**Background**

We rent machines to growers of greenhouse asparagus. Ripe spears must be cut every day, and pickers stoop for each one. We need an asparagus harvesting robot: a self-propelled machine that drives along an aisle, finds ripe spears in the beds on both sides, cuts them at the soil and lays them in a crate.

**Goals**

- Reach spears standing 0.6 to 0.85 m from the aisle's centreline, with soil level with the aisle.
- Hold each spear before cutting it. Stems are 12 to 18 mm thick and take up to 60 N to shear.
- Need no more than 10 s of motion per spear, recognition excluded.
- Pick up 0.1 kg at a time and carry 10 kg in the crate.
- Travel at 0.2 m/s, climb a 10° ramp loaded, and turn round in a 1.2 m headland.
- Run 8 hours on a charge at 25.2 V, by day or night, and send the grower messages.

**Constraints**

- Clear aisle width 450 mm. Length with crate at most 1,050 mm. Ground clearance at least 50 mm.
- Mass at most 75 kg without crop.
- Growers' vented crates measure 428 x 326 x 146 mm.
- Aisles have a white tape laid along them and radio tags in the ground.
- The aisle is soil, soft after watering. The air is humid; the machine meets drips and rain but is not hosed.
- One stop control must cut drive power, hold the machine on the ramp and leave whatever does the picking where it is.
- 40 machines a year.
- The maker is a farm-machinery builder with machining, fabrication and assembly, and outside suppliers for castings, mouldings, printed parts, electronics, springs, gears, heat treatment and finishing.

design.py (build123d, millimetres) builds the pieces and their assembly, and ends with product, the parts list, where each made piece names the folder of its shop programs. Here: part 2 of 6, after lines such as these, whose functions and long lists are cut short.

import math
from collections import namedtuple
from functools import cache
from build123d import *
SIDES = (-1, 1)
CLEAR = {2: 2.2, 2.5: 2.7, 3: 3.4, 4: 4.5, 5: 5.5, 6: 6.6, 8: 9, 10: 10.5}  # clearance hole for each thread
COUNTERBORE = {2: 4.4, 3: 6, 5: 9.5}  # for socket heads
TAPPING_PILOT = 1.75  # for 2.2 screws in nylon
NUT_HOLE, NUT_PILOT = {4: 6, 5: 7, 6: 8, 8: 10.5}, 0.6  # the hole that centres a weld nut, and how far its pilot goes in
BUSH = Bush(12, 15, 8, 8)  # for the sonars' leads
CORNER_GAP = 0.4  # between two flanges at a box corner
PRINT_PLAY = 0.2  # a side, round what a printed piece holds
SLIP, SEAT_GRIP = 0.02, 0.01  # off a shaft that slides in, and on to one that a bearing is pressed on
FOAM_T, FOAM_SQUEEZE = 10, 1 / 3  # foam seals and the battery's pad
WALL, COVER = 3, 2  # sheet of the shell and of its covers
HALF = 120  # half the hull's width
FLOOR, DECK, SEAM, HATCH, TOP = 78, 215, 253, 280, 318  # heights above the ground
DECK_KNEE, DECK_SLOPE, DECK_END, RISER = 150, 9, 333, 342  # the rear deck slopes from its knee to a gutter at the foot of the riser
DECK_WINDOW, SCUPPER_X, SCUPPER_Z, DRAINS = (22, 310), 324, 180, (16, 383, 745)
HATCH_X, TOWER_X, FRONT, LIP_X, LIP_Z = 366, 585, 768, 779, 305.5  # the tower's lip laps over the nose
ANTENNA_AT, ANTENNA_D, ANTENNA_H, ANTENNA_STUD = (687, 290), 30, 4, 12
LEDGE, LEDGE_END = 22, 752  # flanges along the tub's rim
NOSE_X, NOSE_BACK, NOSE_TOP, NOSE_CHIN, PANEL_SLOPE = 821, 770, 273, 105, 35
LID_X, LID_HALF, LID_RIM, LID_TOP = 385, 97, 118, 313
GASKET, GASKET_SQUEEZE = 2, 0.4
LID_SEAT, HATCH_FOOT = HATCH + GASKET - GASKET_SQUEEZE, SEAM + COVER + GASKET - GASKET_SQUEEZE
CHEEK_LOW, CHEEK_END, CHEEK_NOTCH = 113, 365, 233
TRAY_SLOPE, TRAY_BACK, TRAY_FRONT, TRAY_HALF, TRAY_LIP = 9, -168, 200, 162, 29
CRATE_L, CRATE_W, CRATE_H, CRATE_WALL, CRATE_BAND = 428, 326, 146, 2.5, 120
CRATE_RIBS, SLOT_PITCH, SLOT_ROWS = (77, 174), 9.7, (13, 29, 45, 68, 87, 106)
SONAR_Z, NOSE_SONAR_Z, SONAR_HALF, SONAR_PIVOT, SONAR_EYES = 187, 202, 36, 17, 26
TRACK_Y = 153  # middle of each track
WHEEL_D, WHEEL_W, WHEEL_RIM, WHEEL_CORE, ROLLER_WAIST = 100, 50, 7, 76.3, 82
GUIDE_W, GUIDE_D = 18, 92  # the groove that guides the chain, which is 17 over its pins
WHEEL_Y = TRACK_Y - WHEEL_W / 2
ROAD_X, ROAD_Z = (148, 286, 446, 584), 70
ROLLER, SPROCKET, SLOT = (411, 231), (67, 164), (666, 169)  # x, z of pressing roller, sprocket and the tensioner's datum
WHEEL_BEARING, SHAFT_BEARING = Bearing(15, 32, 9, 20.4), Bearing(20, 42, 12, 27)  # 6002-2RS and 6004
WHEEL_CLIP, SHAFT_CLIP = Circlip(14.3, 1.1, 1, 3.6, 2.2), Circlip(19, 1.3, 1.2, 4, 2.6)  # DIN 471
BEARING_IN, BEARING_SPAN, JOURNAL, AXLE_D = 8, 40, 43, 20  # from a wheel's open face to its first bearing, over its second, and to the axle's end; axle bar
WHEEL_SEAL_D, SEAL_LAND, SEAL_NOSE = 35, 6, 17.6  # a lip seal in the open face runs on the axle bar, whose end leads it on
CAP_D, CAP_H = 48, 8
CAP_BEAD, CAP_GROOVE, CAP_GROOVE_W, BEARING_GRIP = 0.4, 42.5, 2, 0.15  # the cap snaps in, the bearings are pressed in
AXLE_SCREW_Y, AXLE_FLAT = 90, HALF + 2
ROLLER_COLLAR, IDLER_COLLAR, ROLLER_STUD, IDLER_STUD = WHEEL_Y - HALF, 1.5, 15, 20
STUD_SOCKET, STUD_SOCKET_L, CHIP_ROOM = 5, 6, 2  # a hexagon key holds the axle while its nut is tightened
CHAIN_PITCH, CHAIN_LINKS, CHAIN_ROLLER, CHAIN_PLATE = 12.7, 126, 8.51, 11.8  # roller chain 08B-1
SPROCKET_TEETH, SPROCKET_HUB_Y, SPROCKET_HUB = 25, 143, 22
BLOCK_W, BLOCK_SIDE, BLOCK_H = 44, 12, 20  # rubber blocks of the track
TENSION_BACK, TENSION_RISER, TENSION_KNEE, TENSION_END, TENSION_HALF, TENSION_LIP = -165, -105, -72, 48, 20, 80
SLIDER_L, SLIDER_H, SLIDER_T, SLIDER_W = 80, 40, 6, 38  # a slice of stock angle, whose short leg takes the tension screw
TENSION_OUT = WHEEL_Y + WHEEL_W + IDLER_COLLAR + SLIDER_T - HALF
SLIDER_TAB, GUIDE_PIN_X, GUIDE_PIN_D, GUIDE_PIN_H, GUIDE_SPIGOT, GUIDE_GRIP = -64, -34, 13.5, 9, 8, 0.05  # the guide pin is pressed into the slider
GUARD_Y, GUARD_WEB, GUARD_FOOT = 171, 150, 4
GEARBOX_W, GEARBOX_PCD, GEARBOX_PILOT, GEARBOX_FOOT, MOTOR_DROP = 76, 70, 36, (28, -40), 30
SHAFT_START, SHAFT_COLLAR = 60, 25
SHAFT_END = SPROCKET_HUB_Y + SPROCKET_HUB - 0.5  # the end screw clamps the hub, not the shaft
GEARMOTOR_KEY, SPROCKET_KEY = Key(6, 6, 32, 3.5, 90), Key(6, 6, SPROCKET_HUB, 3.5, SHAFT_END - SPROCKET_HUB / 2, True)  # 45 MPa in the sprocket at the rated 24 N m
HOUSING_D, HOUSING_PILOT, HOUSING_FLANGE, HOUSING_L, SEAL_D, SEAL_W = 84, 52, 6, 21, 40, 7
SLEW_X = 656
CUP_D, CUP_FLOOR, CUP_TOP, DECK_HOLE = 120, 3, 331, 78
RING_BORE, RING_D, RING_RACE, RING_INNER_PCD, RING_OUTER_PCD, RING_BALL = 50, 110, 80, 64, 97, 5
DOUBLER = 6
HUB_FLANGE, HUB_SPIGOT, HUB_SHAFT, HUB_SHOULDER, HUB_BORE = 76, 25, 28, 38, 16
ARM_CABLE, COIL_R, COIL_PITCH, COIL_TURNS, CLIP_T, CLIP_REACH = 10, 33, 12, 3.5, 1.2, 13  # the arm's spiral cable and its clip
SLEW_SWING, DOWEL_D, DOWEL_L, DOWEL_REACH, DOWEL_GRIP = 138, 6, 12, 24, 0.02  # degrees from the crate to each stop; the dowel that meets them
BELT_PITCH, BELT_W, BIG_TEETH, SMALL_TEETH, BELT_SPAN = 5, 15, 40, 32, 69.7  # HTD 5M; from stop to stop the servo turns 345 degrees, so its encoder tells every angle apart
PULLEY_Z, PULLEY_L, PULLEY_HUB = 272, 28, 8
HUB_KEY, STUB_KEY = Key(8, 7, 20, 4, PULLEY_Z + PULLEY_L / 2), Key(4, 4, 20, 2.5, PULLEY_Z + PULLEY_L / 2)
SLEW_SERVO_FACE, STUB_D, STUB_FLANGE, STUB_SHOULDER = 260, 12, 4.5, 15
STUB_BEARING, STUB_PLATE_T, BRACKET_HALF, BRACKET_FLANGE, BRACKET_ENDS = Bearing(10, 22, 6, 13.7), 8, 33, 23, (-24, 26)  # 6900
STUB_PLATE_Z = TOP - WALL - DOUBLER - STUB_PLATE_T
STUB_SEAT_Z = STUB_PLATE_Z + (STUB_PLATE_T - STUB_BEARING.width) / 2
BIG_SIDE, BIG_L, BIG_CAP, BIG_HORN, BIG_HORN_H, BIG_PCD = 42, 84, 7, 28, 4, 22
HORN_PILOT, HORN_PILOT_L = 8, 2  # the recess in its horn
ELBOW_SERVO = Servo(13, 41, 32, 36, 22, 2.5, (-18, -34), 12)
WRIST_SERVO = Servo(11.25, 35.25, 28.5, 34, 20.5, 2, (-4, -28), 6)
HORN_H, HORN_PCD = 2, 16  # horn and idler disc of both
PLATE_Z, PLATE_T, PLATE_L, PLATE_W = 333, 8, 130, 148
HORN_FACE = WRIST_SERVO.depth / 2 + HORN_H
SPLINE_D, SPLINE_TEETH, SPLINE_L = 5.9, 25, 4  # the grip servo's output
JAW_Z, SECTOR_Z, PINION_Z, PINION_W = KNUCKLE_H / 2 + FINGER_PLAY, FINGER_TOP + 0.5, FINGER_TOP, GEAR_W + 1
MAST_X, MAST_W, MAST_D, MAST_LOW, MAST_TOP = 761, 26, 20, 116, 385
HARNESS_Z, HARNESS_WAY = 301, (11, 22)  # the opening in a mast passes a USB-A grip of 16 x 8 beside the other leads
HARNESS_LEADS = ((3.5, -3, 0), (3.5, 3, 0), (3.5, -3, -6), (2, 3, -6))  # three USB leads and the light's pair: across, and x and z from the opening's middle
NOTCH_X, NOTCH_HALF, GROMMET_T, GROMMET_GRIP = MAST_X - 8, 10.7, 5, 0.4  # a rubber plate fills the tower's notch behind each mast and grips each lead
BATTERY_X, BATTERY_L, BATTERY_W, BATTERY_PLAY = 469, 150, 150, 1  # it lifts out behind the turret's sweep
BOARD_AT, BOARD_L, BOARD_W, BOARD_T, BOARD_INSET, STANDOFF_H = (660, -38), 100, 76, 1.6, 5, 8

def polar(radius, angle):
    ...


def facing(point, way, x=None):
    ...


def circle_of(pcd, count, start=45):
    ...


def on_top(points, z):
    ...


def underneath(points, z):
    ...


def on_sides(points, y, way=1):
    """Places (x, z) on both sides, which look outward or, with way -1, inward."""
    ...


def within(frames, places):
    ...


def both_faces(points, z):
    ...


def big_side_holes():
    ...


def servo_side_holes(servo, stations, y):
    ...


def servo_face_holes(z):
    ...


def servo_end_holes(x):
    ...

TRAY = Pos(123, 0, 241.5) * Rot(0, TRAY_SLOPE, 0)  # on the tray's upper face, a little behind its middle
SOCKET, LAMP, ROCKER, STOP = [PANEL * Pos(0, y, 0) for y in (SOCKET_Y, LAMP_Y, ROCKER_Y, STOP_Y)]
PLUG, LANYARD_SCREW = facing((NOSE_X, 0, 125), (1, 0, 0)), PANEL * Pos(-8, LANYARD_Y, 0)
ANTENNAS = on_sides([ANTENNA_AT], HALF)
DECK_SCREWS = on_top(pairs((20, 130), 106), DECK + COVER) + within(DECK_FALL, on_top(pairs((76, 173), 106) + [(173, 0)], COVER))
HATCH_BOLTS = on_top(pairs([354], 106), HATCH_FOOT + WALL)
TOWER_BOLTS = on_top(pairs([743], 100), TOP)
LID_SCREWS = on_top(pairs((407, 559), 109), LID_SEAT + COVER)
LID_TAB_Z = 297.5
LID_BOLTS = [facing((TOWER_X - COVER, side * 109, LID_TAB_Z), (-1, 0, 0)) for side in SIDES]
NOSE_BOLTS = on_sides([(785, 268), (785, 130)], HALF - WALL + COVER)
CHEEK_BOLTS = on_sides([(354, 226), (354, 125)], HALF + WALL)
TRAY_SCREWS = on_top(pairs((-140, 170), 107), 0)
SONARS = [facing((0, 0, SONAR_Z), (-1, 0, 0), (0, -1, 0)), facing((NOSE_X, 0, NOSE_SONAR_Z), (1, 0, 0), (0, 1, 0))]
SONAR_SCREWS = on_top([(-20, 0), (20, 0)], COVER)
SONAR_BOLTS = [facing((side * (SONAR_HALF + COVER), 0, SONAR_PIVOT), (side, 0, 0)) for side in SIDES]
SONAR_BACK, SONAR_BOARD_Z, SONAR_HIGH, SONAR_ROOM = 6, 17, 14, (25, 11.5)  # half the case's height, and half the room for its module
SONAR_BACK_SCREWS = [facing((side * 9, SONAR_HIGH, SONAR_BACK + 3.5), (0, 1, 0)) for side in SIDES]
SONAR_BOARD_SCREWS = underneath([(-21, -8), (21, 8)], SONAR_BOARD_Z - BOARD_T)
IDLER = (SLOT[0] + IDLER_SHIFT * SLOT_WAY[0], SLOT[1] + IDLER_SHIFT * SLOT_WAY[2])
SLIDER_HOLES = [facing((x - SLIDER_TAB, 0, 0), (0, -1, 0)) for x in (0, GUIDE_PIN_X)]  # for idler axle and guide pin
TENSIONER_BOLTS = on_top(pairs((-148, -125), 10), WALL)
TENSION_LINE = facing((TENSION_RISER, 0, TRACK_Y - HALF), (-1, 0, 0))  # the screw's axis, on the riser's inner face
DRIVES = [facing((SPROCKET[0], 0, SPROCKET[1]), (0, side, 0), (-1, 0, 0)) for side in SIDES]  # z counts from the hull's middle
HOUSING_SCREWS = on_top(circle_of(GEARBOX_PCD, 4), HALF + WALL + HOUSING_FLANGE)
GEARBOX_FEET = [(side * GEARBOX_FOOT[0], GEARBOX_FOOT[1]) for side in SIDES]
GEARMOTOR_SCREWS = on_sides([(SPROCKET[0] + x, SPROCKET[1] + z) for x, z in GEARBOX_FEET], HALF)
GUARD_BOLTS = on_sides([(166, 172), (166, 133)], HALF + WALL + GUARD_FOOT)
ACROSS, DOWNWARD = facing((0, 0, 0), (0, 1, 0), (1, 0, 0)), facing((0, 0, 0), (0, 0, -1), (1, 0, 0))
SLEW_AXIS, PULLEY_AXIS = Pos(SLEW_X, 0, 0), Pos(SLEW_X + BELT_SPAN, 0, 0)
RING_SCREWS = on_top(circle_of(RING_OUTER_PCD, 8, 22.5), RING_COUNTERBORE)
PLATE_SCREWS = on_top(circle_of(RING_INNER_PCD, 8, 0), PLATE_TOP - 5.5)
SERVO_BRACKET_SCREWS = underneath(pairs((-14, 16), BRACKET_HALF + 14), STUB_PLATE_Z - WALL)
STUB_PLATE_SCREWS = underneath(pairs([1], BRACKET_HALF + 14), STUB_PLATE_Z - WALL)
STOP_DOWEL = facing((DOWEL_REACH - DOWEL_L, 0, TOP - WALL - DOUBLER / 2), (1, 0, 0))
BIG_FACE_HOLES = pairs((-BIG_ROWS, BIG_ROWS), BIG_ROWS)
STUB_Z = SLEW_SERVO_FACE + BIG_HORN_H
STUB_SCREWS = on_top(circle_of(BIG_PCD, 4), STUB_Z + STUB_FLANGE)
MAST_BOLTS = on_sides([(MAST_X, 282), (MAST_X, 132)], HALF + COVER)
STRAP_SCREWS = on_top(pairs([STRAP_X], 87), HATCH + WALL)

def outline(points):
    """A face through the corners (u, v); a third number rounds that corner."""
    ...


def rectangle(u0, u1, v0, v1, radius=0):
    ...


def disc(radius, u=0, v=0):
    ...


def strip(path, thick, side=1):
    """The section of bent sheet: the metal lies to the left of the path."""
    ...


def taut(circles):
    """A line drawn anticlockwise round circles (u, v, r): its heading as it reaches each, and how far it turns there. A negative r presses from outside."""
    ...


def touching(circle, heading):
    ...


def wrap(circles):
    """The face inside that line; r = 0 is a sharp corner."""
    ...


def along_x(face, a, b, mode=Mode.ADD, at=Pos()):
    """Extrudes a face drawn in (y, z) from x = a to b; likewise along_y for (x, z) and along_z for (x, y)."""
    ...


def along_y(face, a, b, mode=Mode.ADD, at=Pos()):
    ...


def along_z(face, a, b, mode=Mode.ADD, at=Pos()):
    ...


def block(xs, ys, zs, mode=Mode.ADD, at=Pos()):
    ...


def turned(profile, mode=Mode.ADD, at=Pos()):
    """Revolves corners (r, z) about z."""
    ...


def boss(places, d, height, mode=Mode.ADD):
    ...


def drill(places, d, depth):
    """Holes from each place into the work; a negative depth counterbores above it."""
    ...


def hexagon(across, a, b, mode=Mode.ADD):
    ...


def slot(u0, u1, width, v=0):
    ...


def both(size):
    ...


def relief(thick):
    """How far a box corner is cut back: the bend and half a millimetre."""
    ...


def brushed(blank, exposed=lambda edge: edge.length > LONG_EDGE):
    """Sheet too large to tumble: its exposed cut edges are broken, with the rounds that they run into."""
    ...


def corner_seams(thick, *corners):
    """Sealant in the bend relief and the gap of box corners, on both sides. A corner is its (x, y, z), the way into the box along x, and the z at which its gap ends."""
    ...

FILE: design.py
def tower_blank():
    notch = relief(WALL)
    with BuildPart() as tower:
        along_x(strip([(HALF, SEAM), (HALF, TOP), (-HALF, TOP), (-HALF, SEAM)], WALL), HATCH_X, LIP_X - notch)
        block((FRONT, LIP_X), both(HALF), (SEAM, HARNESS_Z), Mode.SUBTRACT)
        along_y(outline([(HATCH_X, HATCH), (TOWER_X, HATCH, 1.5), (TOWER_X, TOP - notch), (TOWER_X + notch, TOP - notch), (TOWER_X + notch, TOP), (HATCH_X, TOP)]), *both(HALF), Mode.SUBTRACT)
        along_y(strip([(TOWER_X + 10, TOP), (TOWER_X, TOP), (TOWER_X, HATCH)], WALL), *both(HALF - notch))  # rear wall
        block((TOWER_X, TOWER_X + WALL), both(HALF - WALL - CORNER_GAP), (HATCH, TOP - notch))
        drill([Pos(SLEW_X, 0, TOP)], DECK_HOLE, WALL)
        drill(ANTENNAS, ANTENNA_STUD + 0.5, WALL)
        along_y(rectangle(NOTCH_X, LIP_X + 9, HARNESS_Z - NOTCH_HALF, HARNESS_Z + NOTCH_HALF, 3), *both(HALF), Mode.SUBTRACT)  # the harnesses come in behind the masts
        along_y(strip([(LIP_X, LIP_Z), (LIP_X, TOP), (FRONT, TOP)], WALL), *both(HALF - notch))  # lip
        drill(within(SLEW_AXIS, RING_SCREWS) + TOWER_BOLTS, CLEAR[5], 12)
        drill(LID_BOLTS + MAST_BOLTS[::2], NUT_HOLE[5], 8)
    return tower.part


def make_tower():
    return brushed(tower_blank())


def make_tower_seams():
    return corner_seams(WALL, ((TOWER_X, HALF, TOP), 1, HATCH), ((LIP_X, HALF, TOP), -1, TOP - relief(WALL)))


def make_ledge_seal():  # inside the tower's wall, pressing on the tub's ledge
    with BuildPart() as seal:
        block((HATCH_X + WALL + 1, LEDGE_END), both(FOAM_T / 2), (SEAM - FOAM_T * FOAM_SQUEEZE, SEAM + FOAM_T * (1 - FOAM_SQUEEZE)))
    return seal.part


def make_harness_grommet():  # with the nose off, the leads go in and out through its slits, and their plugs stay on
    back, front, half = NOTCH_X - MAST_X - GROMMET_GRIP, NOSE_BACK - MAST_X + GROMMET_GRIP, NOTCH_HALF + GROMMET_GRIP
    with BuildPart() as grommet:
        along_y(outline([(back, -half, 3), (front, -half), (front, half), (back, half, 3)]), *both(GROMMET_T / 2))
        for d, x, z in HARNESS_LEADS:
            along_y(disc((d - GROMMET_GRIP) / 2, x, z), *both(GROMMET_T / 2), Mode.SUBTRACT)
            block((x, front), both(GROMMET_T / 2), (z - GROMMET_GRIP / 2, z + GROMMET_GRIP / 2), Mode.SUBTRACT)  # the notch squeezes the slits shut
    return grommet.part


def make_antenna():
    r, stud = ANTENNA_D / 2, ANTENNA_STUD / 2
    with BuildPart() as antenna:
        turned([(0, -12), (stud, -12), (stud, 0), (r, 0), (r, ANTENNA_H, 2), (0, ANTENNA_H)])
    return antenna.part


def make_hatch_plate():
    foot, under = HATCH_FOOT, HATCH - WALL
    x0, x1, y = BATTERY_X - BATTERY_L / 2 - 2, BATTERY_X + BATTERY_L / 2 + 2, BATTERY_W / 2 + 3
    with BuildPart() as plate:
        along_y(strip([(RISER + 4, foot), (HATCH_X + WALL, foot), (HATCH_X + WALL, under), (TOWER_X + WALL, under)], WALL), *both(HALF - WALL))
        along_z(rectangle(x0, x1, -y, y, 4), under, HATCH, Mode.SUBTRACT)  # the battery drops through here
        along_z(rectangle(x1 - 60, x1 - 20, -93, 93, 5), under, HATCH, Mode.SUBTRACT)  # ways for its leads
        drill(HATCH_BOLTS, CLEAR[5], WALL)
        drill(LID_SCREWS, NUT_HOLE[5], 8)
        drill(STRAP_SCREWS, NUT_HOLE[4], 8)
    return plate.part


def make_hatch_gasket():  # under the hatch plate's foot; a washer at each bolt limits its squeeze
    with BuildPart() as gasket:
        block((RISER + COVER, HATCH_X - COVER), both(HALF - WALL), (SEAM + COVER, SEAM + COVER + GASKET))
        drill(HATCH_BOLTS, 12.5, WALL + GASKET)
    return gasket.part


def make_doubler():  # stiffens the deck under the slewing ring
    top, half = TOP - WALL, 180 - SLEW_SWING
    flanks = [polar(2 * DECK_HOLE, side * half) for side in SIDES]
    tooth = Pos(DOWEL_D / 2 / math.sin(math.radians(half)), 0) * outline([(0, 0), *flanks])  # its flanks stop the hub's dowel
    with BuildPart() as doubler:
        along_z(rectangle(-60, 96, -60, 60, 10), top - DOUBLER, top)
        along_z(disc(DECK_HOLE / 2) - tooth, top - DOUBLER, top, Mode.SUBTRACT)
        drill([Pos(0, 0, top)], HUB_SHOULDER + 2, DOUBLER)
        drill(RING_SCREWS + within(Pos(BELT_SPAN, 0, 0), SERVO_BRACKET_SCREWS), 5, 20)
    return doubler.part


def make_lid():
    inner, under, notch = LID_HALF - COVER, LID_TOP - COVER, relief(COVER)
    with BuildPart() as lid:
        along_x(strip([(-LID_RIM, LID_SEAT), (-inner, LID_SEAT), (-inner, under), (inner, under), (inner, LID_SEAT), (LID_RIM, LID_SEAT)], COVER), LID_X, TOWER_X - 1)
        block((LID_X, LID_X + notch), both(LID_HALF), (LID_TOP - notch, LID_TOP), Mode.SUBTRACT)
        along_y(strip([(LID_X + COVER, LID_SEAT), (LID_X + COVER, under), (LID_X + 8, under)], COVER), *both(LID_HALF - notch))  # rear wall
        block((LID_X, LID_X + COVER), both(inner - CORNER_GAP), (LID_SEAT, LID_TOP - notch))
        block((TOWER_X - 5.5, TOWER_X), both(LID_HALF), (LID_TAB_Z - 10.5, LID_TAB_Z + 10.5), Mode.SUBTRACT)
        ear = strip([(TOWER_X - 8, inner), (TOWER_X, inner), (TOWER_X, LID_RIM)], COVER)
        for face in (ear, ear.mirror(Plane.XZ)):
            along_z(face, LID_TAB_Z - 8, LID_TAB_Z + 8)
        drill(LID_SCREWS, CLEAR[5], COVER)
        drill(LID_BOLTS, CLEAR[5], COVER)
    return lid.part


def make_lid_seams():
    return corner_seams(COVER, ((LID_X, LID_HALF, LID_TOP), 1, LID_SEAT + 2 * COVER))


def make_lid_gasket():
    with BuildPart() as gasket:
        along_z(rectangle(LID_X - 2, TOWER_X - 1, -LID_RIM, LID_RIM, 2), HATCH, HATCH + GASKET)
        along_z(rectangle(LID_X + 6, TOWER_X + 9, -LID_HALF + 1, LID_HALF - 1, 3), HATCH, HATCH + GASKET, Mode.SUBTRACT)
        drill(LID_SCREWS, 12.5, 5)  # round the washers that limit its squeeze to a fifth
    return gasket.part


def make_lid_seal():  # an arch on the tower's wall, under the lid's open end
    band = 5
    y, z = [inside + band * FOAM_SQUEEZE for inside in (LID_HALF - COVER, LID_TOP - COVER)]
    with BuildPart() as seal:
        along_x(outline([(-y, HATCH), (-y, z, 3.5), (y, z, 3.5), (y, HATCH), (y - band, HATCH), (y - band, z - band, 1), (band - y, z - band, 1), (band - y, HATCH)]), TOWER_X - FOAM_T, TOWER_X)
    return seal.part


NOSE_HALF = HALF - WALL + COVER
NOSE_PROFILE = [(NOSE_BACK, FLOOR + 1), (NOSE_X, NOSE_CHIN), (NOSE_X, NOSE_TOP), (NOSE_BACK, NOSE_TOP + (NOSE_X - NOSE_BACK) * math.tan(math.radians(PANEL_SLOPE)))]
NOSE_RELIEFS = [rectangle(NOSE_X - relief(COVER), NOSE_X, *zs) for zs in ((FLOOR, NOSE_CHIN + WALL), (NOSE_TOP - WALL, TOP))]


def nose_flaps():
    """The sections of chin and panel, behind their bends."""
    foot, chin, corner, brow = NOSE_PROFILE
    chin, corner = [(x - relief(COVER), z + (back[1] - z) * relief(COVER) / (NOSE_X - NOSE_BACK)) for (x, z), back in ((chin, foot), (corner, brow))]
    return strip([foot, chin], COVER), strip([corner, brow], COVER)


def make_nose():
    half = NOSE_HALF
    with BuildPart() as nose:
        along_z(strip([(NOSE_BACK, -half), (NOSE_X, -half), (NOSE_X, half), (NOSE_BACK, half)], COVER), FLOOR, TOP)  # front and sides
        along_y(outline(NOSE_PROFILE), -half, half, Mode.INTERSECT)
        for face in NOSE_RELIEFS:
            along_y(face, -half, half, Mode.SUBTRACT)
        along_y(strip(NOSE_PROFILE, COVER), *both(half - relief(COVER)))  # panel and chin
        for face in nose_flaps():
            along_y(face, *both(half - COVER - CORNER_GAP))
        drill([LANYARD_SCREW], CLEAR[3], COVER)
        drill([SOCKET], 20.2, COVER)
        drill([LAMP], 8.2, COVER)
        drill([STOP], 22.3, COVER)
        block(both(14.35), both(11), (-COVER, 0), Mode.SUBTRACT, ROCKER)
        drill([PLUG], 25, COVER)
        drill(SONARS[1:], BUSH.hole, COVER)
        for y in (-80, -50, 50, 80):  # slots for cable ties
            block((NOSE_X - COVER, NOSE_X), (y - 2, y + 2), (164, 170), Mode.SUBTRACT)
        drill(within(SONARS[1], SONAR_SCREWS), NUT_HOLE[4], 5)
        drill(NOSE_BOLTS, CLEAR[5], COVER)
    return nose.part


def make_nose_seams():
    half, foot, chin, corner, brow = NOSE_HALF, *NOSE_PROFILE
    with BuildPart() as seams:
        for hand in SIDES:
            for face in NOSE_RELIEFS:
                along_y(face & outline([foot, (*chin, 2 * COVER), (*corner, 2 * COVER), brow]), hand * (half - relief(COVER)), hand * half)
            for face in nose_flaps():
                along_y(face, hand * (half - COVER - CORNER_GAP), hand * (half - COVER))
        along_z(rectangle(0, NOSE_X, -half, half, 2 * COVER), FLOOR, TOP, Mode.INTERSECT)
    return seams.part


def make_nose_seal():  # on the nose's back edge, pressing on the tub and the tower
    top = HARNESS_Z - NOTCH_HALF - GROMMET_GRIP
    with BuildPart() as seal:
        along_x(strip([(-HALF, top), (-HALF, FLOOR), (HALF, FLOOR), (HALF, top)], WALL), NOSE_BACK - (NOSE_BACK - FRONT) / (1 - FOAM_SQUEEZE), NOSE_BACK)
    return seal.part


def right_cheek_blank():
    outer, edge = HALF + WALL, -COVER - 2 * WALL
    back, front = [(TRAY * Pos(s, 0, edge)).position for s in (TRAY_BACK, TRAY_FRONT)]
    dip = front.Z - (SCUPPER_X - front.X) * math.tan(math.radians(TRAY_SLOPE))
    side = [(back.X, back.Z), (back.X, CHEEK_NOTCH, 12), (0, CHEEK_NOTCH, 10), (0, CHEEK_LOW, 4), (CHEEK_END, CHEEK_LOW, 4), (CHEEK_END, SEAM, 4), (RISER, SEAM, 4),
            (RISER, SCUPPER_Z, 4), (SCUPPER_X, SCUPPER_Z, 4), (SCUPPER_X, dip, 2)]  # the gutter empties through this notch
    with BuildPart() as cheek:
        along_y(outline(side), -outer, -HALF)
        along_x(strip([(outer, edge - 1), (outer, -COVER), (outer - 25, -COVER)], WALL, -1), TRAY_BACK + 1, TRAY_FRONT - 10, at=TRAY)  # carries the tray
        for screw in DECK_SCREWS[:6:2]:  # ways for the driver
            s, y, _ = Plane(TRAY).to_local_coords(Plane(TRAY).intersect(Axis(screw.position, Plane(screw).z_dir)))
            along_z(rectangle(s - 7, s + 7, y - 5, y + 20, 5), edge, 0, Mode.SUBTRACT, TRAY)
        drill(GEARMOTOR_SCREWS, 12, -WALL)
        drill(on_sides([SPROCKET], outer), HOUSING_PILOT + 0.5, WALL)
        drill(within(DRIVES, HOUSING_SCREWS) + CHEEK_BOLTS, CLEAR[6], 12)
        drill(GUARD_BOLTS, CLEAR[5], 10)
        drill(within(TRAY, TRAY_SCREWS), NUT_HOLE[4], 8)
    return cheek.part


def left_cheek_blank():
    with BuildPart() as cheek:
        add(mirror(right_cheek_blank(), Plane.XZ, mode=Mode.PRIVATE))
    return cheek.part


def make_right_cheek():
    return brushed(right_cheek_blank())


def make_left_cheek():
    return brushed(left_cheek_blank())


def tray_blank():
    stop = CRATE_L / 2 - 4.5
    with BuildPart() as tray:
        along_x(strip([(-TRAY_HALF, TRAY_LIP), (-TRAY_HALF, -COVER), (TRAY_HALF, -COVER), (TRAY_HALF, TRAY_LIP)], COVER), TRAY_BACK, TRAY_FRONT)
        along_y(outline([(TRAY_BACK, -COVER), (TRAY_FRONT, -COVER), (TRAY_FRONT, TRAY_LIP, 8), (TRAY_BACK, TRAY_LIP, 8)]), *both(TRAY_HALF), Mode.INTERSECT)
        along_y(strip([(TRAY_FRONT - 1, -COVER), (stop, -COVER), (stop, 18)], COVER), -100, 100)  # the crate leans on this lip
        drill(TRAY_SCREWS, CLEAR[4], COVER)
    return tray.part


def make_tray():
    return brushed(tray_blank())


def make_crate():
    long, wide, wall = CRATE_L / 2, CRATE_W / 2, CRATE_WALL

    def plan(inset, z):
        return Pos(0, 0, z) * rectangle(inset - long, long - inset, inset - wide, wide - inset, 32 - inset)

    with BuildPart() as crate:
        for z in (0, CRATE_BAND - wall, CRATE_H - wall):  # foot and the two flanges of the rim
            block(both(long), both(wide), (z, z + wall))
        for hand in SIDES:
            for x in CRATE_RIBS:
                block((hand * x - wall / 2, hand * x + wall / 2), both(wide), (0, CRATE_H))
            for y in (50, 120):
                block(both(long), (hand * y - wall / 2, hand * y + wall / 2), (0, CRATE_H))
            block((hand * 188, hand * (188 + wall)), both(wide), (CRATE_BAND, CRATE_H))  # short ribs in the rim
            for y in (85, 138):
                block(both(long), (hand * y, hand * (y + wall)), (CRATE_BAND, CRATE_H))
            block((hand * CRATE_RIBS[0], hand * CRATE_RIBS[1]), both(wide), (55, 55 + wall))
            block((hand * (long - 20), hand * long), both(120), (55, 55 + wall))
            for side in SIDES:  # a gusset on each corner of the foot
                corner = Pos(hand * (long - 32), side * (wide - 32), 0) * Rot(0, 0, math.degrees(math.atan2(side, hand)))
                along_y(outline([(10, 0), (24, 0), (19, 45), (10, 45)]), *both(wall / 2), at=corner)
        loft([plan(9, 0), plan(0, CRATE_BAND - wall), plan(0, CRATE_H)], ruled=True, mode=Mode.INTERSECT)
        loft([plan(14, 0), plan(8, CRATE_H)])
        loft([plan(14 + wall, 3 + wall), plan(8 + wall, CRATE_H)], mode=Mode.SUBTRACT)
        extrude(plan(20, 0), amount=3, dir=(0, 0, 1), mode=Mode.SUBTRACT)  # the floor stands clear of the foot
        panel = sum(CRATE_RIBS) / 2
        with BuildSketch(Plane.XZ):  # vents in the sides
            with Locations(*[(hand * panel, z) for hand in SIDES for z in SLOT_ROWS]):
                with GridLocations(SLOT_PITCH, 0, 9, 1):
                    SlotOverall(13, 5, rotation=90)
            with Locations(*[(0, z) for z in SLOT_ROWS[:3]]):
                with GridLocations(SLOT_PITCH, 0, 15, 1):
                    SlotOverall(13, 5, rotation=90)
        extrude(amount=wide, both=True, mode=Mode.SUBTRACT)
        with BuildSketch(Plane.YZ):  # vents and a hand hole in each end
            with Locations(*[(hand * 85, z) for hand in SIDES for z in SLOT_ROWS[1:]]):
                with GridLocations(SLOT_PITCH, 0, 6, 1):
                    SlotOverall(13, 5, rotation=90)
            with Locations((0, 100)):
                RectangleRounded(88, 26, 6)
        extrude(amount=long, both=True, mode=Mode.SUBTRACT)
    return crate.part


def make_sonar_bracket():
    outer = SONAR_HALF + COVER
    with BuildPart() as bracket:
        along_y(strip([(-outer, 28), (-outer, 0), (outer, 0), (outer, 28)], COVER), -13, 13)
        along_x(outline([(-13, 0), (13, 0), (13, 28, 5), (-13, 28, 5)]), -outer, outer, Mode.INTERSECT)
        drill([Pos(0, 0, COVER)], BUSH.head + 1, COVER)
        drill(SONAR_SCREWS, CLEAR[4], COVER)
        drill(SONAR_BOLTS, CLEAR[5], COVER)
    return bracket.part


def make_sonar_case():
    front, (wide, high) = 29, SONAR_ROOM
    with BuildPart() as case:
        along_x(rectangle(*both(SONAR_HIGH), SONAR_BACK, front, 2), *both(SONAR_HALF))
        along_z(rectangle(*both(wide), *both(high), 1), SONAR_BACK, SONAR_BOARD_Z, Mode.SUBTRACT)
        drill(on_top([(-SONAR_EYES / 2, 0), (SONAR_EYES / 2, 0)], front), 16 + 2 * PRINT_PLAY, front)
        drill(SONAR_BOARD_SCREWS, TAPPING_PILOT, 8)
        drill(SONAR_BACK_SCREWS, CLEAR[3] - 0.2, SONAR_HIGH - high)
        drill(SONAR_BOLTS, 6, COVER + 9)
    return case.part


def make_sonar_back():
    wide, high = [half - 0.1 for half in SONAR_ROOM]
    with BuildPart() as back:
        along_z(rectangle(*both(wide), *both(high), 1), SONAR_BACK, SONAR_BACK + COVER)
        block(both(14), (2.5, high), (SONAR_BACK, SONAR_BACK + 7))
        along_z(rectangle(-2.2, 2.2, -2 * high, 2.2, 2.2), SONAR_BACK, SONAR_BACK + COVER, Mode.SUBTRACT)  # goes on over the lead, and drains
        drill(SONAR_BACK_SCREWS, 2.3, 10.5)
    return back.part


def make_sonar():
    with BuildPart() as sonar:
        block(both(24), both(10.5), (SONAR_BOARD_Z - BOARD_T, SONAR_BOARD_Z))
        boss(on_top([(-SONAR_EYES / 2, 0), (SONAR_EYES / 2, 0)], SONAR_BOARD_Z), 16, 10)
        drill(SONAR_BOARD_SCREWS, 2.4, BOARD_T)
    return sonar.part


# ---------------------------------------------------------------- running gear
def wheel_bore():
    """The inside of every wheel, from its capped face back to its sealed one."""
    seat, web, width = (WHEEL_BEARING.outside - BEARING_GRIP) / 2, 14, WHEEL_BEARING.width
    mouth, groove, seal = CAP_D / 2, CAP_D / 2 + CAP_BEAD + 0.1, WHEEL_SEAL_D / 2
    return [(mouth + 1, WHEEL_W), (mouth, WHEEL_W - 1), (mouth, CAP_GROOVE + CAP_GROOVE_W), (groove, CAP_GROOVE + CAP_GROOVE_W), (groove, CAP_GROOVE), (mouth, CAP_GROOVE), (mouth, BEARING_SPAN),
            (seat + 0.5, BEARING_SPAN), (seat, BEARING_SPAN - 0.5), (seat, BEARING_SPAN - width), (web, BEARING_SPAN - width), (web, BEARING_IN + width), (seat, BEARING_IN + width),
            (seat, BEARING_IN), (seat + 0.5, BEARING_IN - 0.5), (seal, BEARING_IN - 0.5), (seal, 1), (seal + 0.4, 0)]


def make_wheel():
    rim, wall = WHEEL_D / 2, (WHEEL_W - GUIDE_W) / 2
    half = [(rim - 1.5, 0), (rim, 1.5), (rim, WHEEL_RIM), (GUIDE_D / 2, wall), (WHEEL_CORE / 2, wall)]  # the blocks ride on the rims; a cone leads the chain into its groove
    with BuildPart() as wheel:
        turned(half + [(r, WHEEL_W - z) for r, z in half[::-1]] + wheel_bore())
    return wheel.part


def make_pressing_roller():
    rim = WHEEL_D / 2
    with BuildPart() as roller:
        turned([(rim - 1.5, 0), (rim, 1.5), (rim, WHEEL_W - 1.5), (rim - 1.5, WHEEL_W)] + wheel_bore())
        with BuildSketch(Plane.XZ):  # hollowed to the crown of the track's blocks
            with BuildLine():
                ThreePointArc((rim, 2.5), (ROLLER_WAIST / 2, WHEEL_W / 2), (rim, WHEEL_W - 2.5))
                Line((rim, 2.5), (rim, WHEEL_W - 2.5))
            make_face()
        revolve(axis=Axis.Z, mode=Mode.SUBTRACT)
    return roller.part


def journal(start):
    """Corners (r, z) of the land for a wheel's seal, and of the seat for its two bearings and circlip."""
    r, shoulder, clip, end = (WHEEL_BEARING.bore - SLIP) / 2, start + BEARING_IN, start + BEARING_SPAN, start + JOURNAL
    return [(AXLE_D / 2, start + SEAL_LAND), (SEAL_NOSE / 2, shoulder), (r, shoulder), (r, clip), (WHEEL_CLIP.groove / 2, clip), (WHEEL_CLIP.groove / 2, clip + WHEEL_CLIP.slot), (r, clip + WHEEL_CLIP.slot),
            (r, end - 0.5), (r - 0.5, end), (0, end)]


def make_cross_axle():
    half = journal(WHEEL_Y)
    with BuildPart() as axle:
        turned([(r, -z) for r, z in half[::-1]] + half)
        block((FLOOR - ROAD_Z, AXLE_D), both(AXLE_D), both(AXLE_FLAT), Mode.SUBTRACT)  # the flat lies against the floor
        drill([facing((AXLE_D / 2, 0, z), (1, 0, 0)) for z in both(AXLE_SCREW_Y)], 6, AXLE_D)
    return axle.part


def stub_axle(collar, stud):
    with BuildPart() as axle:
        turned([(0, -collar - stud), (4, -collar - stud), (5, 1 - collar - stud), (5, -collar), (AXLE_D / 2, -collar)] + journal(0))
        drill(underneath([(0, 0)], -collar - stud), STUD_SOCKET, STUD_SOCKET_L + CHIP_ROOM)
        hexagon(STUD_SOCKET, -collar - stud, STUD_SOCKET_L - collar - stud, Mode.SUBTRACT)
    return axle.part


def make_roller_axle():  # M10 stud
    return stub_axle(ROLLER_COLLAR, ROLLER_STUD)


def make_idler_axle():
    return stub_axle(IDLER_COLLAR, IDLER_STUD)


def make_hub_cap():
    r, low, bead = CAP_D / 2, WHEEL_W - CAP_H - 1, CAP_GROOVE + CAP_GROOVE_W
    with BuildPart() as cap:
        turned([(0, low + CAP_H), (r, low + CAP_H, 1), (r, bead), (r + CAP_BEAD, bead), (r, CAP_GROOVE), (r, low + 0.5), (r - 0.5, low), (r - 1.5, low), (r - 1.5, low + CAP_H - 1.5), (0, low + CAP_H - 1.5)])
    return cap.part


def make_tensioner():
    rim, start, lip = TENSION_HALF + 2 * WALL, TENSION_RISER + WALL + 1, TENSION_LIP
    with BuildPart() as tensioner:
        along_x(strip([(-rim, lip), (-rim, TENSION_OUT), (rim, TENSION_OUT), (rim, lip)], WALL), start, TENSION_END)
        along_y(outline([(start, 0), (TENSION_END, 0), (TENSION_END, lip, 5), (start, lip, 5)]), -rim, rim, Mode.INTERSECT)
        along_y(strip([(TENSION_BACK, 0), (TENSION_RISER, 0), (TENSION_RISER, TENSION_OUT), (start + 1, TENSION_OUT)], WALL), *both(TENSION_HALF))
        along_z(slot(TENSION_KNEE, 36, GUIDE_PIN_D + 0.8), TENSION_OUT, lip, Mode.SUBTRACT)
        drill([TENSION_LINE], NUT_HOLE[8], -WALL)
        drill(TENSIONER_BOLTS, CLEAR[6], WALL)
    return tensioner.part


def make_tensioner_gusset():
    with BuildPart() as gusset:  # its knee reaches under the channel
        along_y(outline([(TENSION_BACK, 0.5), (TENSION_RISER, 0.5), (TENSION_KNEE, TENSION_OUT - 6, 2), (TENSION_KNEE, TENSION_OUT), (TENSION_RISER, TENSION_OUT, 2), (TENSION_BACK, 8, 2)]), *both(WALL / 2))
    return gusset.part

def make_slider():
    with BuildPart() as slider:
        along_z(outline([(0, 0), (SLIDER_L, 0), (SLIDER_L, SLIDER_T), (SLIDER_T, SLIDER_T), (SLIDER_T, SLIDER_H), (0, SLIDER_H)]), *both(SLIDER_W / 2))
        drill(SLIDER_HOLES[:1], CLEAR[10], SLIDER_T)
        drill(SLIDER_HOLES[1:], GUIDE_SPIGOT, SLIDER_T)
    return slider.part


def make_guide_pin():
    r, spigot = GUIDE_PIN_D / 2, (GUIDE_SPIGOT + GUIDE_GRIP) / 2
    with BuildPart() as pin:
        turned([(0, 0.5 - SLIDER_T), (spigot - 0.3, 0.5 - SLIDER_T), (spigot, 1.3 - SLIDER_T), (spigot, 0), (r, 0), (r, GUIDE_PIN_H - 1), (r - 1, GUIDE_PIN_H), (0, GUIDE_PIN_H)])
    return pin.part


def make_right_guard():
    root, web, low, high, toe = HALF + WALL, GUARD_WEB, 123, 182, 177
    with BuildPart() as guard:
        along_y(wrap([(*SPROCKET, 50), (77, 87, 2), (114, 122, 0), (web, low, 0), (web, high, 0), (145, high, 0), (143, 200, 2)]), -GUARD_Y - WALL, -GUARD_Y)
        block((web, web + 5), (-GUARD_Y - WALL, -root), (low, high))
        block((web, toe), (-root - GUARD_FOOT, -root), (low, high))
        for z in (low, (low + high - 2) / 2, high - 2):  # ribs
            along_z(outline([(web, -root), (toe, -root), (toe, -root - GUARD_FOOT), (web + 5, -GUARD_Y - WALL), (web, -GUARD_Y - WALL)]), z, z + 2)
        drill(GUARD_BOLTS, CLEAR[5], GUARD_FOOT)
    return guard.part


def make_left_guard():
    with BuildPart() as guard:
        add(mirror(make_right_guard(), Plane.XZ, mode=Mode.PRIVATE))
    return guard.part


def key_seat(key):
    """The round-ended seat of a key: for square ends it runs on by half a width each way."""
    return key._replace(length=key.length + key.width * key.square)


def keyway(radius, key):
    """Cuts a key's seat in the shaft's +x side."""
    half = key_seat(key).length / 2
    along_x(rectangle(*both(key.width / 2), key.z - half, key.z + half, key.width / 2), radius - key.depth, radius + key.high, Mode.SUBTRACT)


def make_drive_shaft():
    r, seat = (SHAFT_BEARING.bore - SLIP) / 2, (SHAFT_BEARING.bore + SEAT_GRIP) / 2
    collar, clip = HALF + SHAFT_BEARING.width, HALF - SHAFT_CLIP.slot
    with BuildPart() as shaft:
        turned([(0, SHAFT_START), (r - 1, SHAFT_START), (r, SHAFT_START + 1), (r, clip), (SHAFT_CLIP.groove / 2, clip), (SHAFT_CLIP.groove / 2, HALF), (seat, HALF), (seat, collar), (SHAFT_COLLAR / 2, collar),
                (SHAFT_COLLAR / 2, SPROCKET_HUB_Y - 1), (SHAFT_COLLAR / 2 - 0.5, SPROCKET_HUB_Y), (r, SPROCKET_HUB_Y), (r, SHAFT_END - 0.5), (r - 0.5, SHAFT_END), (0, SHAFT_END)])
        for key in (GEARMOTOR_KEY, SPROCKET_KEY):
            keyway(SHAFT_BEARING.bore / 2, key)
        drill([Pos(0, 0, SHAFT_END)], 6, 18)
    return shaft.part


def make_bearing_housing():
    seat, pilot, flange = SHAFT_BEARING.outside / 2 - SEAT_GRIP, HOUSING_PILOT / 2, HALF + WALL
    shoulder, end = HALF + SHAFT_BEARING.width, HALF + HOUSING_L
    with BuildPart() as housing:
        turned([(seat + 0.5, HALF), (pilot - 0.5, HALF), (pilot, HALF + 0.5), (pilot, flange), (HOUSING_D / 2, flange), (HOUSING_D / 2, flange + HOUSING_FLANGE - 0.5), (HOUSING_D / 2 - 0.5, flange + HOUSING_FLANGE),
                (pilot, flange + HOUSING_FLANGE), (pilot, end - 1), (pilot - 1, end), (SEAL_D / 2 + 0.5, end), (SEAL_D / 2, end - 1), (SEAL_D / 2, end - SEAL_W - 0.3), (seat - 3, end - SEAL_W - 0.3),
                (seat - 3, shoulder), (seat, shoulder), (seat, HALF + 0.5)])
        drill(HOUSING_SCREWS, CLEAR[6], HOUSING_FLANGE)
    return housing.part


def lip_seal(shaft, bore, dust_lip=False):  # its air side lies on z = 0
    r, outer = shaft / 2, bore / 2
    with BuildPart() as seal:
        turned([(r + 1.5, 0), (outer - 0.5, 0), (outer, 0.7), (outer, SEAL_W - 0.7), (outer - 0.5, SEAL_W), (outer - 2, SEAL_W), (outer - 2, 2), (r + 2.5, 2), (r + 2.5, SEAL_W - 0.5), (r + 1.5, SEAL_W - 0.5), (r, 5), (r + 1.5, 2)])
        if dust_lip:
            turned([(r, 0.3), (r + 2, 0.1), (r + 2, 1.4), (r, 0.7)])
    return seal.part


def make_shaft_seal():
    return lip_seal(SHAFT_COLLAR, SEAL_D)


@cache
def make_wheel_seal():
    return lip_seal(AXLE_D, WHEEL_SEAL_D, dust_lip=True)


def gearbox_holes():
    return on_sides(circle_of(GEARBOX_PCD, 4) + GEARBOX_FEET, GEARBOX_W / 2)


def make_gearmotor():
    rotor, half = facing((40, 0, -MOTOR_DROP), (1, 0, 0)), GEARBOX_W / 2
    pilot, end = GEARBOX_PILOT / 2 - 0.15, half + WALL - 0.5
    with BuildPart() as motor:
        along_y(rectangle(-40, 40, -MOTOR_DROP - 34, 40, 10), -half, half)
        turned([(0, 0), (27, 0), (27, 10), (31, 10), (31, 120, 1), (29, 120), (29, 165, 5), (0, 165)], at=rotor)  # motor, then brake and encoder
        block((120, 150), both(15), (-6, 18))  # terminal box with its socket
        turned([(0, -end), (pilot - 0.5, -end), (pilot, 0.5 - end), (pilot, end - 0.5), (pilot - 0.5, end), (0, end)], at=ACROSS)  # a spigot on each face centres it in the tub's wall
        turned([(0, -end), (15.05, -end), (15.05, -10.05), (25.5, -10.05), (25.5, 10.05), (15.05, 10.05), (15.05, end), (0, end)], Mode.SUBTRACT, ACROSS)
        drill(gearbox_holes(), 6, 16)
    return motor.part


def make_gearmotor_sleeve():  # the hollow output shaft with its ring gear
    bore, half = SHAFT_BEARING.bore / 2, GEARBOX_W / 2 - 1
    with BuildPart() as sleeve:
        turned([(bore, 1 - half), (bore + 1, -half), (15, -half), (15, -10), (25, -10), (25, 10), (15, 10), (15, half), (bore + 1, half), (bore, half - 1)], at=ACROSS)
        block((-12.8, 0), both(half), both(3.02), Mode.SUBTRACT)
    return sleeve.part


SPROCKET_R = CHAIN_PITCH / 2 / math.sin(math.pi / SPROCKET_TEETH)


def make_sprocket():  # 08B-1
    seat, tip, hub = CHAIN_ROLLER / 2 + 0.1, SPROCKET_R + 2.7, SPROCKET_HUB_Y - TRACK_Y
    gap = wrap([(SPROCKET_R, 0, seat), (tip + 1, -6.6, 0), (tip + 1, 6.6, 0)])
    with BuildPart() as sprocket:
        turned([(0, hub), (22, hub), (22, -3.6), (tip - 6, -3.6), (tip, -2), (tip, 2), (tip - 6, 3.6), (22, 3.6), (22, hub + SPROCKET_HUB), (0, hub + SPROCKET_HUB)])
        extrude([Rot(0, 0, k * 360 / SPROCKET_TEETH) * gap for k in range(SPROCKET_TEETH)], amount=4, both=True, mode=Mode.SUBTRACT)
        drill([Pos(0, 0, hub + SPROCKET_HUB)], SHAFT_BEARING.bore, SPROCKET_HUB)
        block((0, 12.8), both(3.02), both(SPROCKET_HUB), Mode.SUBTRACT)
    return sprocket.part


@cache
def chain_links():
    """The place of every link in the x-z plane, from the back of the sprocket on; y of a link points into the loop."""
    ride = WHEEL_D / 2 - CHAIN_PLATE / 2
    circles = [(*SPROCKET, SPROCKET_R), (ROAD_X[0], ROAD_Z, ride), (ROAD_X[-1], ROAD_Z, ride), (*IDLER, ride), (*ROLLER, -ROLLER_WAIST / 2 - BLOCK_H - CHAIN_PLATE / 2)]
    legs = []  # pitches, and the point at each part of the way
    for circle, following, (heading, turn) in zip(circles, circles[1:] + circles[:1], taut(circles)):
        a, b = touching(circle, heading + turn), touching(following, heading + turn)
        legs.append((turn / (2 * math.asin(CHAIN_PITCH / 2 / circle[2])), lambda part, c=circle, h=heading, t=turn: touching(c, h + t * part)))
        legs.append(((b - a).length / CHAIN_PITCH, lambda part, a=a, b=b: a + (b - a) * part))
    total, start = sum(leg[0] for leg in legs), (1.5 * math.pi - taut(circles)[0][0]) % math.tau * SPROCKET_TEETH / math.tau
    pins = []
    for k in range(CHAIN_LINKS):
        way = (start + k * total / CHAIN_LINKS) % total
        for pitches, point in legs:
            if way <= pitches:
                pins.append(point(way / pitches))
                break
            way -= pitches
    return [Location(Plane.XZ) * Location((p + q) / 2, (0, 0, math.degrees(math.atan2(q.Y - p.Y, q.X - p.X)))) for p, q in zip(pins, pins[1:] + pins[:1])]


def link_plate():
    half, r = CHAIN_PITCH / 2, CHAIN_PLATE / 2
    return wrap([(half, 0, r), (0, 10.7, -6), (-half, 0, r), (0, -10.7, -6)])


def inner_link():
    ends = on_top([(-CHAIN_PITCH / 2, 0), (CHAIN_PITCH / 2, 0)], 5.65)
    with BuildPart() as link:
        for hand in SIDES:
            along_z(link_plate(), hand * 3.9, hand * 5.65)
        boss(ends, CHAIN_ROLLER, -11.3)
        drill(ends, 4.7, 11.3)
    return link.part


def outer_link():
    with BuildPart() as link:
        for hand in SIDES:
            along_z(link_plate(), hand * 5.7, hand * 7.25)
        boss(on_top([(-CHAIN_PITCH / 2, 0), (CHAIN_PITCH / 2, 0)], 8.5), 4.45, -17)
    return link.part


def track_block():
    base = -CHAIN_PLATE / 2
    with BuildPart() as lug:
        with BuildSketch(Plane.YZ):
            with BuildLine():
                Polyline((base - BLOCK_SIDE, BLOCK_W / 2), (base, BLOCK_W / 2), (base, -BLOCK_W / 2), (base - BLOCK_SIDE, -BLOCK_W / 2))
                ThreePointArc((base - BLOCK_SIDE, -BLOCK_W / 2), (base - BLOCK_H, 0), (base - BLOCK_SIDE, BLOCK_W / 2))
            make_face()
        extrude(amount=11, both=True)
        along_z(outline([(-10.5, base), (-8, base - BLOCK_H - 1), (8, base - BLOCK_H - 1), (10.5, base)]), *both(BLOCK_W), Mode.INTERSECT)
    return lug.part


@cache
def make_track():
    """Inner and outer links in turn; every outer link carries a rubber block."""
    links = chain_links()
    return Part(Compound([part.solid().moved(place) for part, places in ((inner_link(), links[::2]), (outer_link(), links[1::2]), (track_block(), links[1::2])) for place in places]).wrapped)


# ---------------------------------------------------------------- servos
def make_big_servo():
    half = BIG_SIDE / 2
    with BuildPart() as case:
        along_z(rectangle(*both(half), *both(half), 1.5), BIG_CAP - BIG_L / 2, BIG_L / 2)
        drill([Pos(0, 0, BIG_L / 2)], 12.1, BIG_L)
        drill(big_side_holes(), 3, 4.5)
        drill(on_top(BIG_FACE_HOLES, BIG_L / 2), 3, 6)
    return case.part


def make_big_servo_cap():
    half = BIG_SIDE / 2
    with BuildPart() as cap:
        along_z(rectangle(*both(half), *both(half), 1.5), -BIG_L / 2, BIG_CAP - BIG_L / 2)
        drill([Pos()], 12.1, BIG_L)
    return cap.part


def big_horn_holes():
    return both_faces(circle_of(BIG_PCD, 8), BIG_L / 2 + BIG_HORN_H)


def make_big_output():
    r, near, far = BIG_HORN / 2, BIG_L / 2 + 0.1, BIG_L / 2 + BIG_HORN_H
    with BuildPart() as output:  # horn, shaft and idler disc
        turned([(0, -far), (r, -far), (r, -near), (6, -near), (6, near), (r, near), (r, far), (0, far)])
        drill(big_horn_holes(), 3, BIG_HORN_H)
        drill(both_faces([(0, 0)], far), HORN_PILOT, HORN_PILOT_L + 0.5)
    return output.part


def bus_servo(servo, holes):
    with BuildPart() as case:
        along_z(rectangle(-servo.tail, servo.nose, *both(servo.width / 2), 2), *both(servo.depth / 2))
        drill([Pos(0, 0, servo.depth / 2)], 8.1, servo.depth)
        drill(both_faces([(0, 0)], servo.depth / 2), servo.horn + 0.2, 3.1)
        drill(holes, 2.5, 4)
    return case.part


def horn_holes(servo):
    return both_faces(circle_of(HORN_PCD, 8), servo.depth / 2 + HORN_H)


def bus_output(servo):
    r, near, far = servo.horn / 2, servo.depth / 2 - 3, servo.depth / 2 + HORN_H
    with BuildPart() as output:  # horn, shaft and idler disc
        turned([(0, -far), (r, -far), (r, -near), (4, -near), (4, near), (r, near), (r, far), (0, far)])
        drill(horn_holes(servo), servo.thread, 4.5)
    return output.part


ELBOW_CASE_HOLES = servo_side_holes(ELBOW_SERVO, ELBOW_SERVO.stations, ELBOW_SERVO.width / 2) + servo_end_holes(-ELBOW_SERVO.tail)
WRIST_CASE_HOLES = servo_side_holes(WRIST_SERVO, WRIST_SERVO.stations, WRIST_SERVO.width / 2) + servo_face_holes(WRIST_SERVO.depth / 2) + servo_end_holes(-WRIST_SERVO.tail)


def make_elbow_servo():
    return bus_servo(ELBOW_SERVO, ELBOW_CASE_HOLES)


def make_elbow_output():
    return bus_output(ELBOW_SERVO)


def make_wrist_servo():
    return bus_servo(WRIST_SERVO, WRIST_CASE_HOLES)


def make_wrist_output():
    return bus_output(WRIST_SERVO)


def spline(play=0):
    return outline([polar(SPLINE_D / 2 - 0.3 * (k % 2) + play, k * 180 / SPLINE_TEETH) for k in range(2 * SPLINE_TEETH)])


def make_grip_output():  # idler disc, and the shaft without its horn
    r, near = WRIST_SERVO.horn / 2, WRIST_SERVO.depth / 2 - 3
    with BuildPart() as output:
        turned([(0, -HORN_FACE), (r, -HORN_FACE), (r, -near), (4, -near), (4, near), (r, near), (r, near + 2), (4, near + 2), (4, PINION_Z), (0, PINION_Z)])
        along_z(spline(), PINION_Z, PINION_Z + SPLINE_L)
        drill(horn_holes(WRIST_SERVO)[8:], WRIST_SERVO.thread, 4.5)
        drill([Pos(0, 0, PINION_Z + SPLINE_L)], 2.5, 8)
    return output.part


# ---------------------------------------------------------------- slew drive
RING_Z = TOP + CUP_FLOOR
RACE = Pos(0, 0, (RING_Z + CUP_TOP) / 2)


def make_slew_cup():
    r, seat = CUP_D / 2, RING_D / 2 + 0.05
    with BuildPart() as cup:
        turned([(RING_RACE / 2 + 2, TOP), (r, TOP), (r, CUP_TOP - 1), (r - 1, CUP_TOP), (seat + 0.5, CUP_TOP), (seat, CUP_TOP - 0.5), (seat, RING_Z), (RING_RACE / 2 + 2, RING_Z)])
        drill(RING_SCREWS, CLEAR[5], 10)
    return cup.part


def ring_with_race(inside, outside, z):
    with BuildPart() as ring:
        turned([(inside, z), (outside, z), (outside, z + 9.5), (inside, z + 9.5)])
        with Locations(RACE):
            Torus(RING_RACE / 2, RING_BALL / 2 + 0.04, mode=Mode.SUBTRACT)
    return ring.part


def make_outer_ring():
    with BuildPart() as ring:
        add(ring_with_race(RING_RACE / 2 + 0.3, RING_D / 2, RING_Z))
        drill(RING_SCREWS, CLEAR[5], 10)
        drill(RING_SCREWS, COUNTERBORE[5], -10)
    return ring.part


def inner_ring_holes():
    return on_top(circle_of(RING_INNER_PCD, 8, 0), CUP_TOP)


def make_inner_ring():
    with BuildPart() as ring:
        add(ring_with_race(RING_BORE / 2, RING_RACE / 2 - 0.3, RING_Z + 0.5))
        drill(inner_ring_holes(), 5, 10)
    return ring.part


def make_ring_balls():
    with BuildPart() as balls:
        with Locations(RACE):
            with PolarLocations(RING_RACE / 2, 32):
                Sphere(RING_BALL / 2)
    return balls.part


def make_slew_hub():
    bore, shaft, shoulder, pilot, spigot = HUB_BORE / 2, (HUB_SHAFT - SLIP) / 2, HUB_SHOULDER / 2, (RING_BORE - SLIP) / 2, (HUB_SPIGOT - SLIP) / 2
    seat, under, top = PULLEY_Z + PULLEY_L, CUP_TOP - 5, PLATE_Z + 5
    with BuildPart() as hub:
        turned([(bore + 1, PULLEY_Z), (shaft - 0.5, PULLEY_Z), (shaft, PULLEY_Z + 0.5), (shaft, seat), (shoulder, seat), (shoulder, under), (pilot - 0.5, under), (pilot, under + 0.5), (pilot, CUP_TOP),
                (HUB_FLANGE / 2, CUP_TOP), (HUB_FLANGE / 2, PLATE_Z), (spigot, PLATE_Z), (spigot, top - 0.5), (spigot - 0.5, top), (bore + 1, top), (bore, top - 1), (bore, PULLEY_Z + 1)])
        keyway(HUB_SHAFT / 2, HUB_KEY)
        drill([STOP_DOWEL * Pos(0, 0, -0.5)], DOWEL_D - DOWEL_GRIP, -DOWEL_L)
        drill(PLATE_SCREWS, CLEAR[5], 6)
    return hub.part


def make_stop_dowel():
    r = DOWEL_D / 2
    with BuildPart() as dowel:
        turned([(0, 0), (r - 0.6, 0), (r, 0.6), (r, DOWEL_L - 0.6), (r - 0.6, DOWEL_L), (0, DOWEL_L)])
    return dowel.part


def make_pulley_stub():  # it runs between the servo's horn and a bearing over the pulley
    r, pilot, seat = (STUB_D - SLIP) / 2, (HORN_PILOT - SLIP) / 2, (STUB_BEARING.bore + SEAT_GRIP) / 2
    low, flange, top = STUB_Z - HORN_PILOT_L, STUB_Z + STUB_FLANGE, STUB_SEAT_Z + STUB_BEARING.width
    with BuildPart() as stub:
        turned([(0, low), (pilot - 0.5, low), (pilot, low + 0.5), (pilot, STUB_Z), (BIG_HORN / 2, STUB_Z), (BIG_HORN / 2, flange), (STUB_SHOULDER / 2, flange), (STUB_SHOULDER / 2, PULLEY_Z), (r, PULLEY_Z),
                (r, STUB_SEAT_Z - 0.3), (r - 0.3, STUB_SEAT_Z), (seat, STUB_SEAT_Z), (seat, top - 0.5), (seat - 0.5, top), (0, top)])
        keyway(STUB_D / 2, STUB_KEY)
        drill(STUB_SCREWS, CLEAR[3], STUB_FLANGE)
    return stub.part


def stub_plate_blank():
    with BuildPart() as blank:
        along_z(rectangle(BRACKET_ENDS[0] + 2, BRACKET_ENDS[1], *both(BRACKET_HALF + BRACKET_FLANGE), 4), STUB_PLATE_Z, STUB_PLATE_Z + STUB_PLATE_T)
        drill([Pos(0, 0, STUB_PLATE_Z)], STUB_BEARING.outside - 2, -STUB_PLATE_T)
    return blank.part


def make_stub_plate():
    seat, top = STUB_BEARING.outside / 2 + SLIP, STUB_PLATE_Z + STUB_PLATE_T
    with BuildPart() as plate:
        add(stub_plate_blank())
        turned([(0, STUB_PLATE_Z), (seat + 0.5, STUB_PLATE_Z), (seat, STUB_PLATE_Z + 0.5), (seat, top), (0, top)], Mode.SUBTRACT)
        drill(STUB_PLATE_SCREWS, 4, WALL + STUB_PLATE_T)
        drill(SERVO_BRACKET_SCREWS, CLEAR[8], WALL + STUB_PLATE_T)  # it moves with the bracket when the belt is tightened
    return plate.part


def cable_clip(d, reach, width):
    middle, half = d / 2 + CLIP_T, width / 2
    with BuildPart() as clip:
        along_z(rectangle(-half, reach + half, -half, half, half - 1) & rectangle(0, 2 * reach, -half, half), 0, 2 * CLIP_T)
        along_y(disc(middle, 0, middle), -half, half)
        along_y(disc(d / 2, 0, middle), -half, half, Mode.SUBTRACT)
        drill([Pos(reach, 0, 2 * CLIP_T)], CLEAR[3], 2 * CLIP_T)
    return clip.part


def make_cable_clip():
    return cable_clip(ARM_CABLE, CLIP_REACH, ARM_CABLE)
